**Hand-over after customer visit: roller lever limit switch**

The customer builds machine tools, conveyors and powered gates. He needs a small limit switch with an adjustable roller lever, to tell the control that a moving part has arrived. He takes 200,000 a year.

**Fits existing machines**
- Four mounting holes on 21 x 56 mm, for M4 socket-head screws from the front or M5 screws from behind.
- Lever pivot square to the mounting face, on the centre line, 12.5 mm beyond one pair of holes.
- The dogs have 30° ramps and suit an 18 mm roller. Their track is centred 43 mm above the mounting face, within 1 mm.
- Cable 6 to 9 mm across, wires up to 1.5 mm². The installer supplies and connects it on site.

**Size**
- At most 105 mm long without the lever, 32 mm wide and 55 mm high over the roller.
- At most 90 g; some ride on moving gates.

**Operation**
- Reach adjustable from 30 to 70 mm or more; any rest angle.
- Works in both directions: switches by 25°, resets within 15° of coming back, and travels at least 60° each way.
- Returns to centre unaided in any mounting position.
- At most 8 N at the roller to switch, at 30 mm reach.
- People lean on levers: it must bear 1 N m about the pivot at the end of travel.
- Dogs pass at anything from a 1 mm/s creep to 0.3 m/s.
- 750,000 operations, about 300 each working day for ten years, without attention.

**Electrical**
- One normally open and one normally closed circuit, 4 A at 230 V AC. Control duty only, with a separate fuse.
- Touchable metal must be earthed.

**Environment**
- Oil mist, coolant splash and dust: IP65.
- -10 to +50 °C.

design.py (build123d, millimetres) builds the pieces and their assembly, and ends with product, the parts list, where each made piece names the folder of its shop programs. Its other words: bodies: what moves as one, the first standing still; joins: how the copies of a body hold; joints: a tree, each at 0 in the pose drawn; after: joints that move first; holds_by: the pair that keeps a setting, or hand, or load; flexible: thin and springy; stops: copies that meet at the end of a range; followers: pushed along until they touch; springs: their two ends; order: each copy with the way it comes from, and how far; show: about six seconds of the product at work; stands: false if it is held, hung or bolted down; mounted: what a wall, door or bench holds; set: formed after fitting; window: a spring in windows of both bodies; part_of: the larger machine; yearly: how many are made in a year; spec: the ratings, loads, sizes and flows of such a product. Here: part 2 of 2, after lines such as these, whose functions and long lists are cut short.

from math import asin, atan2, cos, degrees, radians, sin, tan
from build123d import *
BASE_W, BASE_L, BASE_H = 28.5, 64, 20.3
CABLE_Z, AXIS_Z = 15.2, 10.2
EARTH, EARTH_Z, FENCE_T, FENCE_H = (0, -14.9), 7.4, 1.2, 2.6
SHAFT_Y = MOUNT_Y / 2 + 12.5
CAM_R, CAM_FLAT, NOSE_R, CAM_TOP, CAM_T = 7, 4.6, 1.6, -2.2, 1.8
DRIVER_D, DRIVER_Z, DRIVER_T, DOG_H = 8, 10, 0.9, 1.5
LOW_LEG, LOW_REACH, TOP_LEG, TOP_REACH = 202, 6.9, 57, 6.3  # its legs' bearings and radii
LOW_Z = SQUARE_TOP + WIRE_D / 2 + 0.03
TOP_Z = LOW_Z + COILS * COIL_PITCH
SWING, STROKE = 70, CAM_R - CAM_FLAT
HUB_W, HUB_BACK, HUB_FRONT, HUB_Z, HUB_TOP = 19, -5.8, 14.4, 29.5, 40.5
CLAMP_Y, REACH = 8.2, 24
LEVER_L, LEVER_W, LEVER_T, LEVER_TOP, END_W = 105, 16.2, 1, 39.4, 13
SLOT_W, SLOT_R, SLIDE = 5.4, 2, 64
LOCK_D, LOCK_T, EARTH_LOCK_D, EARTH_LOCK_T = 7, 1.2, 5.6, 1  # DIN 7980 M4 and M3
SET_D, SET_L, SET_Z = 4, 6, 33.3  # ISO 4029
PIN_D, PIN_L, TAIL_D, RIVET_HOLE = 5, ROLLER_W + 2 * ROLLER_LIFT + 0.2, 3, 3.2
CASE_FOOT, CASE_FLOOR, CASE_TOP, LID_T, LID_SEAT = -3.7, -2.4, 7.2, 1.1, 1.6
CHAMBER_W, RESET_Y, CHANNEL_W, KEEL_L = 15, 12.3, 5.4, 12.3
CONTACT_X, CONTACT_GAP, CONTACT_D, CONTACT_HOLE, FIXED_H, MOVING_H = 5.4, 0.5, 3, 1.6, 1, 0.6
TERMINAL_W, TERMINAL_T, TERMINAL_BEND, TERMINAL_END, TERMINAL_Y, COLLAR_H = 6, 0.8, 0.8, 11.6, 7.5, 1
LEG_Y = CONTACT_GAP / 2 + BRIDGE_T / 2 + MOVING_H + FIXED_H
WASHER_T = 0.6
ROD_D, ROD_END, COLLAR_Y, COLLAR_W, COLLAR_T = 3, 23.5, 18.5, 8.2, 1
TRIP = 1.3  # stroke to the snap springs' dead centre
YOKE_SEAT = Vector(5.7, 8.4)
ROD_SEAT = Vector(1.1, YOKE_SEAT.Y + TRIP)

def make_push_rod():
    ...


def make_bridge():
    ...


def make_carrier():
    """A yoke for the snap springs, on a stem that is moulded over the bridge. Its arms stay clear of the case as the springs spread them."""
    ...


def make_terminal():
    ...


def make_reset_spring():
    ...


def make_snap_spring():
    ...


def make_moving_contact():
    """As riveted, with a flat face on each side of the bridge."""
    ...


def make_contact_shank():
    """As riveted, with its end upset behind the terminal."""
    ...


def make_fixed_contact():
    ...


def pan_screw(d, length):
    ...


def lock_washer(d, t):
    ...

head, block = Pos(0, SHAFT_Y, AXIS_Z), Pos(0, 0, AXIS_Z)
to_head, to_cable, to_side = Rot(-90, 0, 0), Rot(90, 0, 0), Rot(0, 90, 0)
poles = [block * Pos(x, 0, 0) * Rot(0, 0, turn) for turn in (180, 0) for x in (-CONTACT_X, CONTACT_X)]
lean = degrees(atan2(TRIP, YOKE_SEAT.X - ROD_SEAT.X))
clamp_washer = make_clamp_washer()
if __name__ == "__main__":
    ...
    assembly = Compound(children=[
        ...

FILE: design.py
        block * make_push_rod(),  # Push rod-1
        block * Pos(0, RESET_Y, 0) * to_head * make_reset_spring(),  # Reset spring-1
        *[block * Rot(0, turn, 0) * Pos(ROD_SEAT) * Rot(0, 0, -lean) * to_side * make_snap_spring() for turn in (180, 0)],  # Snap spring
        block * make_carrier(),  # Carrier-1
        block * Pos(0, -CONTACT_GAP / 2, 0) * make_bridge(),  # Bridge-1
        *[block * Pos(x, -CONTACT_GAP / 2, 0) * to_head * make_moving_contact() for x in (-CONTACT_X, CONTACT_X)],  # Moving contact
        *[pole * make_terminal() for pole in poles],  # Terminal
        *[pole * Pos(0, LEG_Y, 0) * to_cable * make_contact_shank() for pole in poles],  # Contact shank
        *[pole * Pos(0, LEG_Y, 0) * to_cable * make_fixed_contact() for pole in poles],  # Fixed contact
        *[pole * Pos(0, TERMINAL_Y, CASE_TOP) * clamp_washer for pole in poles],  # Clamp washer
        *[pole * Pos(0, TERMINAL_Y, CASE_TOP + WASHER_T) * pan_screw(3, 5) for pole in poles],  # Terminal screw
        Pos(*EARTH, EARTH_Z) * clamp_washer,  # Clamp washer-5
        Pos(*EARTH, EARTH_Z + WASHER_T) * clamp_washer,  # Clamp washer-6
        Pos(*EARTH, EARTH_Z + 2 * WASHER_T) * lock_washer(EARTH_LOCK_D, EARTH_LOCK_T),  # Earth lock washer-1
        Pos(*EARTH, EARTH_Z + 2 * WASHER_T + EARTH_LOCK_T) * pan_screw(3, 6),  # Earth screw-1
    ])

X, Y, Z, BACK = [1, 0, 0], [0, 1, 0], [0, 0, 1], [0, -1, 0]
NOSE_ARM, NOSE_Y = CAM_R - NOSE_R, CAM_FLAT - NOSE_R
TRIP_ANGLE, RESET_ANGLE = (degrees(asin((NOSE_Y + lift) / NOSE_ARM) - asin(NOSE_Y / NOSE_ARM)) for lift in (TRIP, TRIP - CONTACT_GAP))


def copies(name, count):
    return [f"{name}-{n + 1}" for n in range(count)]


def leg_tip(bearing, reach, z):
    return [reach * cos(radians(bearing)), SHAFT_Y + reach * sin(radians(bearing)), AXIS_Z + z]


product = {
    "name": "Adjustable roller lever limit switch",
    "yearly": 200000,
    "pieces": {
        "Base": {"folder": "base", "material": "aluminium A380", "finish": "#3f4247 paint"},
        "Cover": {"folder": "cover", "material": "PA6-GF30 V0", "finish": "#1683e6 plastic"},
        "Cover gasket": {"folder": "gasket", "material": "rubber NBR", "finish": "black rubber"},
        "Label": {"folder": "label", "material": "PET", "finish": "black plastic"},
        "Cable boot": {"folder": "boot", "material": "rubber NBR", "finish": "black rubber"},
        "Head": {"folder": "head", "material": "aluminium A380", "finish": "black paint"},
        "Head cap": {"folder": "head_cap", "material": "aluminium A380", "finish": "black paint"},
        "Head gasket": {"folder": "head_gasket", "material": "rubber NBR", "finish": "black rubber"},
        "Sealing cap": {"folder": "sealing_cap", "material": "rubber NBR", "finish": "black rubber"},
        "Plunger": {"folder": "plunger", "material": "acetal (POM)", "finish": "white plastic"},
        "Shaft": {"folder": "shaft", "material": "stainless steel 420", "finish": "stainless steel"},
        "Cam": {"folder": "cam", "material": "zinc", "finish": "zinc"},
        "Spring driver": {"folder": "spring_driver", "material": "zinc", "finish": "zinc"},
        "Return spring": {"folder": "return_spring", "material": "spring steel", "finish": "blackened steel"},
        "Hub": {"folder": "hub", "material": "aluminium A380", "finish": "black paint"},
        "Lever": {"folder": "lever", "material": "steel DC01", "finish": "nickel"},
        "Clamp plate": {"folder": "clamp_plate", "material": "steel DC01", "finish": "nickel"},
        "Roller": {"folder": "roller", "material": "acetal (POM)", "finish": "black plastic"},
        "Roller pin": {"folder": "roller_pin", "material": "cold-heading steel C10C", "finish": "nickel", "set": True},
        "Block case": {"folder": "block_case", "material": "PBT-GF30 V0", "finish": "black plastic", "set": True},
        "Block lid": {"folder": "block_lid", "material": "PBT-GF30 V0", "finish": "black plastic"},
        "Push rod": {"folder": "push_rod", "material": "PA6 V0", "finish": "red plastic"},
        "Carrier": {"folder": "carrier", "material": "PA6-GF30 V0", "finish": "white plastic"},
        "Reset spring": {"folder": "reset_spring", "material": "spring steel", "finish": "blackened steel"},
        "Snap spring": {"folder": "snap_spring", "material": "spring steel", "finish": "blackened steel"},
        "Bridge": {"folder": "bridge", "material": "brass C260", "finish": "brass"},
        "Terminal": {"folder": "terminal", "material": "brass C260", "finish": "brass"},
        "Contact shank": {"bought": "silver contact rivet 3 x 1, shank 1.5 x 2, 6 A", "material": "copper", "finish": "copper", "grams": 0.063, "set": True},
        "Fixed contact": {"bought": "silver contact rivet 3 x 1, shank 1.5 x 2, 6 A", "material": "silver-nickel 90/10, bonded to copper", "finish": "silver", "grams": 0.029},
        "Moving contact": {"bought": "double-faced silver contact rivet 3 x 0.6, shank 1.5, 5 A", "material": "copper", "finish": "silver", "grams": 0.09},
        "Cross pin": {"bought": "slotted spring pin ISO 8752 1.5 x 6, heavy duty, 1.58 kN", "material": "spring steel", "finish": "blackened steel", "grams": 0.05, "flexible": True},
        "Shaft O-ring": {"bought": "ORING 5.3x1", "material": "rubber NBR"},  # greased; stretched 2% in its groove
        "Long cover screw": {"bought": "ISO7045 M3x22", "finish": "nickel"},
        "Short cover screw": {"bought": "ISO7045 M3x8", "finish": "nickel"},
        "Head screw": {"bought": "ISO7045 M2x22", "material": "stainless steel 304", "finish": "blackened steel"},  # with a locking patch on its thread
        "Block screw": {"bought": "ISO7045 M2x16"},  # with a locking patch on its thread
        "Terminal screw": {"bought": "ISO7045 M3x5"},
        "Earth screw": {"bought": "ISO7045 M3x6"},
        "Earth lock washer": {"bought": "spring lock washer M3, DIN 7980, square section, 3.1 x 5.6 x 1", "material": "zinc steel", "finish": "zinc steel", "grams": 0.1},
        "Clamp washer": {"bought": "square terminal clamp washer M3, 6 x 6 x 0.6", "material": "zinc steel", "finish": "zinc steel", "grams": 0.13},  # the earth wire lies between two, off the aluminium
        "Set screw": {"bought": "hexagon socket set screw with cup point and locking patch, ISO 4029 M4x6", "material": "steel", "finish": "zinc steel", "grams": 0.4,
                      "threads": [{"male": True, "d": SET_D, "pitch": 0.7, "from": [0, 0, 0], "to": [0, 0, -SET_L]}]},
        "Clamp screw": {"bought": "cross-recessed pan head screw JIS B 1111 M4x10", "material": "steel", "finish": "nickel", "grams": 1.5,
                        "threads": [{"male": True, "d": 4, "pitch": 0.7, "from": [0, 0, 0], "to": [0, 0, -10]}]},
        "Lock washer": {"bought": "spring lock washer M4, DIN 7980, square section, 4.1 x 7 x 1.2", "material": "zinc steel", "finish": "zinc steel", "grams": 0.19},
    },
    "bodies": {
        "frame": ["Base-1"],
        "shaft": ["Shaft-1", "Shaft O-ring-1", "Cross pin-1", "Cam-1"],
        "driver": ["Spring driver-1", "Return spring-1"],  # the spring goes with its upper leg
        "hub": ["Hub-1"],
        "set screw": ["Set screw-1"],
        "clamp screw": ["Clamp screw-1"],
        "plate": ["Clamp plate-1", "Lock washer-1"],
        "lever": ["Lever-1", "Roller pin-1"],
        "roller": ["Roller-1"],
        "plunger": ["Plunger-1"],
        "rod": ["Push rod-1"],
        "carrier": ["Carrier-1", "Bridge-1", *copies("Moving contact", 2)],
    },
    "joins": [
        ["Label-1", "Cover-1", "glue"],
        ["Cable boot-1", "Cover-1", "snap"],
        ["Cross pin-1", "Shaft-1", "press"],
        ["Roller pin-1", "Lever-1", "stake"],
        ["Block case-1", "Block lid-1", "stake"],
        ["Carrier-1", "Bridge-1", "overmould"],
        *[[contact, "Bridge-1", "stake"] for contact in copies("Moving contact", 2)],
        *[[contact, terminal, "stake"] for contact, terminal in zip(copies("Contact shank", 4), copies("Terminal", 4))],
    ],
    "joints": [
        {"name": "swing", "type": "hinge", "on": "frame", "moves": "shaft", "at": [0, SHAFT_Y, AXIS_Z], "axis": Z, "range": [-SWING, SWING]},
        {"name": "driver", "type": "hinge", "on": "frame", "moves": "driver", "at": [0, SHAFT_Y, AXIS_Z + DRIVER_Z], "axis": Z, "range": [0, SWING]},
        {"name": "plunger", "type": "slide", "on": "frame", "moves": "plunger", "at": [0, BASE_L / 2, AXIS_Z], "axis": BACK, "range": [0, STROKE]},
        {"name": "rod", "type": "slide", "on": "frame", "moves": "rod", "at": [0, COLLAR_Y, AXIS_Z], "axis": BACK, "range": [0, STROKE]},
        {"name": "snap", "type": "slide", "on": "frame", "moves": "carrier", "at": [0, 0, AXIS_Z], "axis": Y, "range": [0, CONTACT_GAP]},
        {"name": "set screw", "type": "screw", "on": "hub", "moves": "set screw", "at": [HUB_W / 2, SHAFT_Y, SET_Z], "axis": X, "pitch": 0.7, "range": [0, 360]},  # the turn that frees the hub; it can come right out
        {"name": "rest angle", "type": "hinge", "on": "shaft", "moves": "hub", "at": [0, SHAFT_Y, SET_Z], "axis": Z,
         "after": {"set screw": 360}, "holds_by": ["Set screw-1", "Shaft-1"]},
        {"name": "clamp screw", "type": "screw", "on": "hub", "moves": "clamp screw", "at": [0, SHAFT_Y + CLAMP_Y, LEVER_TOP], "axis": Z, "pitch": 0.7, "range": [0, 180]},  # the half turn that frees the claws; it can come right out
        {"name": "plate", "type": "slide", "on": "hub", "moves": "plate", "at": [0, SHAFT_Y + CLAMP_Y, LEVER_TOP], "axis": Z, "range": [0, 0.35],
         "after": {"clamp screw": 180}},
        {"name": "reach", "type": "slide", "on": "hub", "moves": "lever", "at": [0, SHAFT_Y, LEVER_TOP], "axis": Y, "range": [0, SLIDE],
         "after": {"clamp screw": 180, "plate": 0.35}, "holds_by": ["Clamp plate-1", "Lever-1"]},  # claws to a reach of 75, friction alone beyond
        {"name": "roller", "type": "hinge", "on": "lever", "moves": "roller", "at": [0, SHAFT_Y + REACH, LEVER_TOP + PIN_L / 2], "axis": Z},
    ],
    "stops": [
        *[{"joint": "swing", "at": end, "between": ["Cam-1", "Head-1"]} for end in (-SWING, SWING)],
        {"joint": "driver", "at": 0, "between": ["Spring driver-1", "Head-1"]},
        *[{"joint": "reach", "at": end, "between": ["Lever-1", "Clamp screw-1"]} for end in (0, SLIDE)],
        {"joint": "snap", "at": 0, "between": ["Moving contact-1", "Fixed contact-1"]},
        {"joint": "snap", "at": CONTACT_GAP, "between": ["Moving contact-1", "Fixed contact-3"]},
    ],
    "followers": [
        {"joint": "driver", "between": ["Spring driver-1", "Cross pin-1"], "toward": -1},
        {"joint": "plunger", "between": ["Plunger-1", "Cam-1"], "toward": -1},
        {"joint": "rod", "between": ["Push rod-1", "Plunger-1"], "toward": -1},
    ],
    "springs": [
        {"copy": "Return spring-1", "from": ["shaft", leg_tip(LOW_LEG, LOW_REACH, LOW_Z)], "to": ["frame", leg_tip(TOP_LEG, TOP_REACH, TOP_Z)],
         "window": True},  # each leg has a seat on the shaft and one in the head, the upper through the driver
        *[{"copy": copy, "from": ["rod", [side * ROD_SEAT.X, ROD_SEAT.Y, AXIS_Z]],
           "to": ["carrier", [side * YOKE_SEAT.X, YOKE_SEAT.Y, AXIS_Z]]} for copy, side in zip(copies("Snap spring", 2), (-1, 1))],
        {"copy": "Reset spring-1", "from": ["frame", [0, RESET_Y, AXIS_Z]], "to": ["rod", [0, COLLAR_Y, AXIS_Z]]},
    ],
    "order": [
        {"group": "bridge", "steps": [
            {"put": ["Bridge-1"]},
            {"put": ["Carrier-1"], "from": Z, "travel": 10},  # moulded round the bridge
            {"put": copies("Moving contact", 2), "from": BACK, "travel": 10}]},  # their second faces are upset in place
        *[{"group": f"terminal {n}", "steps": [
            {"put": [f"Terminal-{n}"]},
            {"put": [f"Contact shank-{n}", f"Fixed contact-{n}"], "from": way, "travel": 5}]} for n, way in enumerate((Y, Y, BACK, BACK), 1)],
        {"group": "rod", "steps": [
            {"put": ["Push rod-1"]},
            {"put": ["Reset spring-1"], "from": BACK, "travel": 15}]},
        {"group": "block", "steps": [
            {"put": ["Block case-1"]},
            {"put": ["@bridge"], "from": Z, "travel": 15},
            {"put": ["@rod"], "from": Z, "travel": 15},
            *[{"put": [f"@terminal {n}"], "from": Z, "travel": 15} for n in (1, 2)],
            {"put": copies("Snap spring", 2), "from": Z, "travel": 15},
            *[{"put": [f"@terminal {n}"], "from": Z, "travel": 15} for n in (3, 4)],
            {"put": ["Block lid-1"], "from": Z, "travel": 15},
            {"put": copies("Clamp washer", 4), "from": Z, "travel": 10},
            {"put": copies("Terminal screw", 4), "from": Z, "travel": 15}]},
        {"group": "shaft", "steps": [
            {"put": ["Shaft-1"]},
            {"put": ["Shaft O-ring-1"], "from": Z, "travel": 15}]},
        {"group": "cam", "steps": [  # wound to its preload in a gripper
            {"put": ["Cam-1"]},
            {"put": ["Return spring-1"], "from": Z, "travel": 10},
            {"put": ["Spring driver-1"], "from": Z, "travel": 10}]},
        {"group": "head", "steps": [
            {"put": ["Head-1"]},
            {"put": ["@cam"], "from": Y, "travel": 15},
            {"put": ["@shaft"], "from": Z, "travel": 30},
            {"put": ["Cross pin-1"], "from": Y, "travel": 15}]},
        {"group": "cover", "steps": [
            {"put": ["Cover-1"]},
            {"put": ["Cable boot-1"], "from": BACK, "travel": 10},
            {"put": ["Label-1"], "from": Z, "travel": 5}]},
        {"group": "lever", "steps": [
            {"put": ["Lever-1"]},
            {"put": ["Roller-1"], "from": Z, "travel": 10},
            {"put": ["Roller pin-1"], "from": Z, "travel": 15}]},
        {"put": ["Base-1"]},
        {"put": ["@block"], "from": Z, "travel": 25},
        {"put": copies("Block screw", 2), "from": Z, "travel": 25},
        *[{"put": [f"Clamp washer-{n}"], "from": Z, "travel": 20} for n in (5, 6)],
        {"put": ["Earth lock washer-1"], "from": Z, "travel": 20},
        {"put": ["Earth screw-1"], "from": Z, "travel": 25},
        {"put": ["Sealing cap-1"], "from": Y, "travel": 10},
        {"put": ["Plunger-1"], "from": Y, "travel": 20},
        {"put": ["@head"], "from": Y, "travel": 15},
        {"put": ["Head gasket-1"], "from": Y, "travel": 10},
        {"put": ["Head cap-1"], "from": Y, "travel": 10},
        {"put": copies("Head screw", 4), "from": Y, "travel": 25},
        {"put": ["Cover gasket-1"], "from": Z, "travel": 40},
        {"put": ["@cover"], "from": Z, "travel": 40},
        {"put": [*copies("Long cover screw", 2), "Short cover screw-1"], "from": Z, "travel": 40},
        {"put": ["Hub-1"], "from": Z, "travel": 15},
        {"put": ["Set screw-1"], "from": X, "travel": 15},
        {"put": ["@lever"], "from": Z, "travel": 10},
        {"put": ["Clamp plate-1"], "from": Z, "travel": 15},
        {"put": ["Lock washer-1"], "from": Z, "travel": 15},
        {"put": ["Clamp screw-1"], "from": Z, "travel": 20},
    ],
    "show": [step for side in (1, -1) for step in (
        {"move": {"swing": side * TRIP_ANGLE, "roller": -side * 90}, "seconds": 0.5},
        {"move": {"snap": CONTACT_GAP}, "seconds": 0.1},
        {"move": {"swing": side * 55, "roller": -side * 240}, "seconds": 1.1},
        {"move": {"swing": side * RESET_ANGLE, "roller": -side * 40}, "seconds": 0.9},
        {"move": {"snap": 0}, "seconds": 0.1},
        {"move": {"swing": 0, "roller": 0}, "seconds": 0.3})],
    "stands": False,
    "mounted": ["Base-1"],
    "part_of": "machine tool",
    "spec": {"volts": 250, "ip": 65, "grams": 106, "size": [122, BASE_W, 48],
             "mates": [["Base-1", "M5"], ["Base-1", "holes 21 x 56"], ["Terminal-1", "M3"]],
             "work": [{"drive": "swing", "by": "finger", "out": "rod", "travel": STROKE}],  # in use a machine's dog pushes the roller
             "loads": [{"joint": "swing", "newton_metres": 1.2}, {"on": "Roller-1", "newtons": 50, "way": X}]},  # a hand against the stop; a dog gives 0.15 N m at most
}
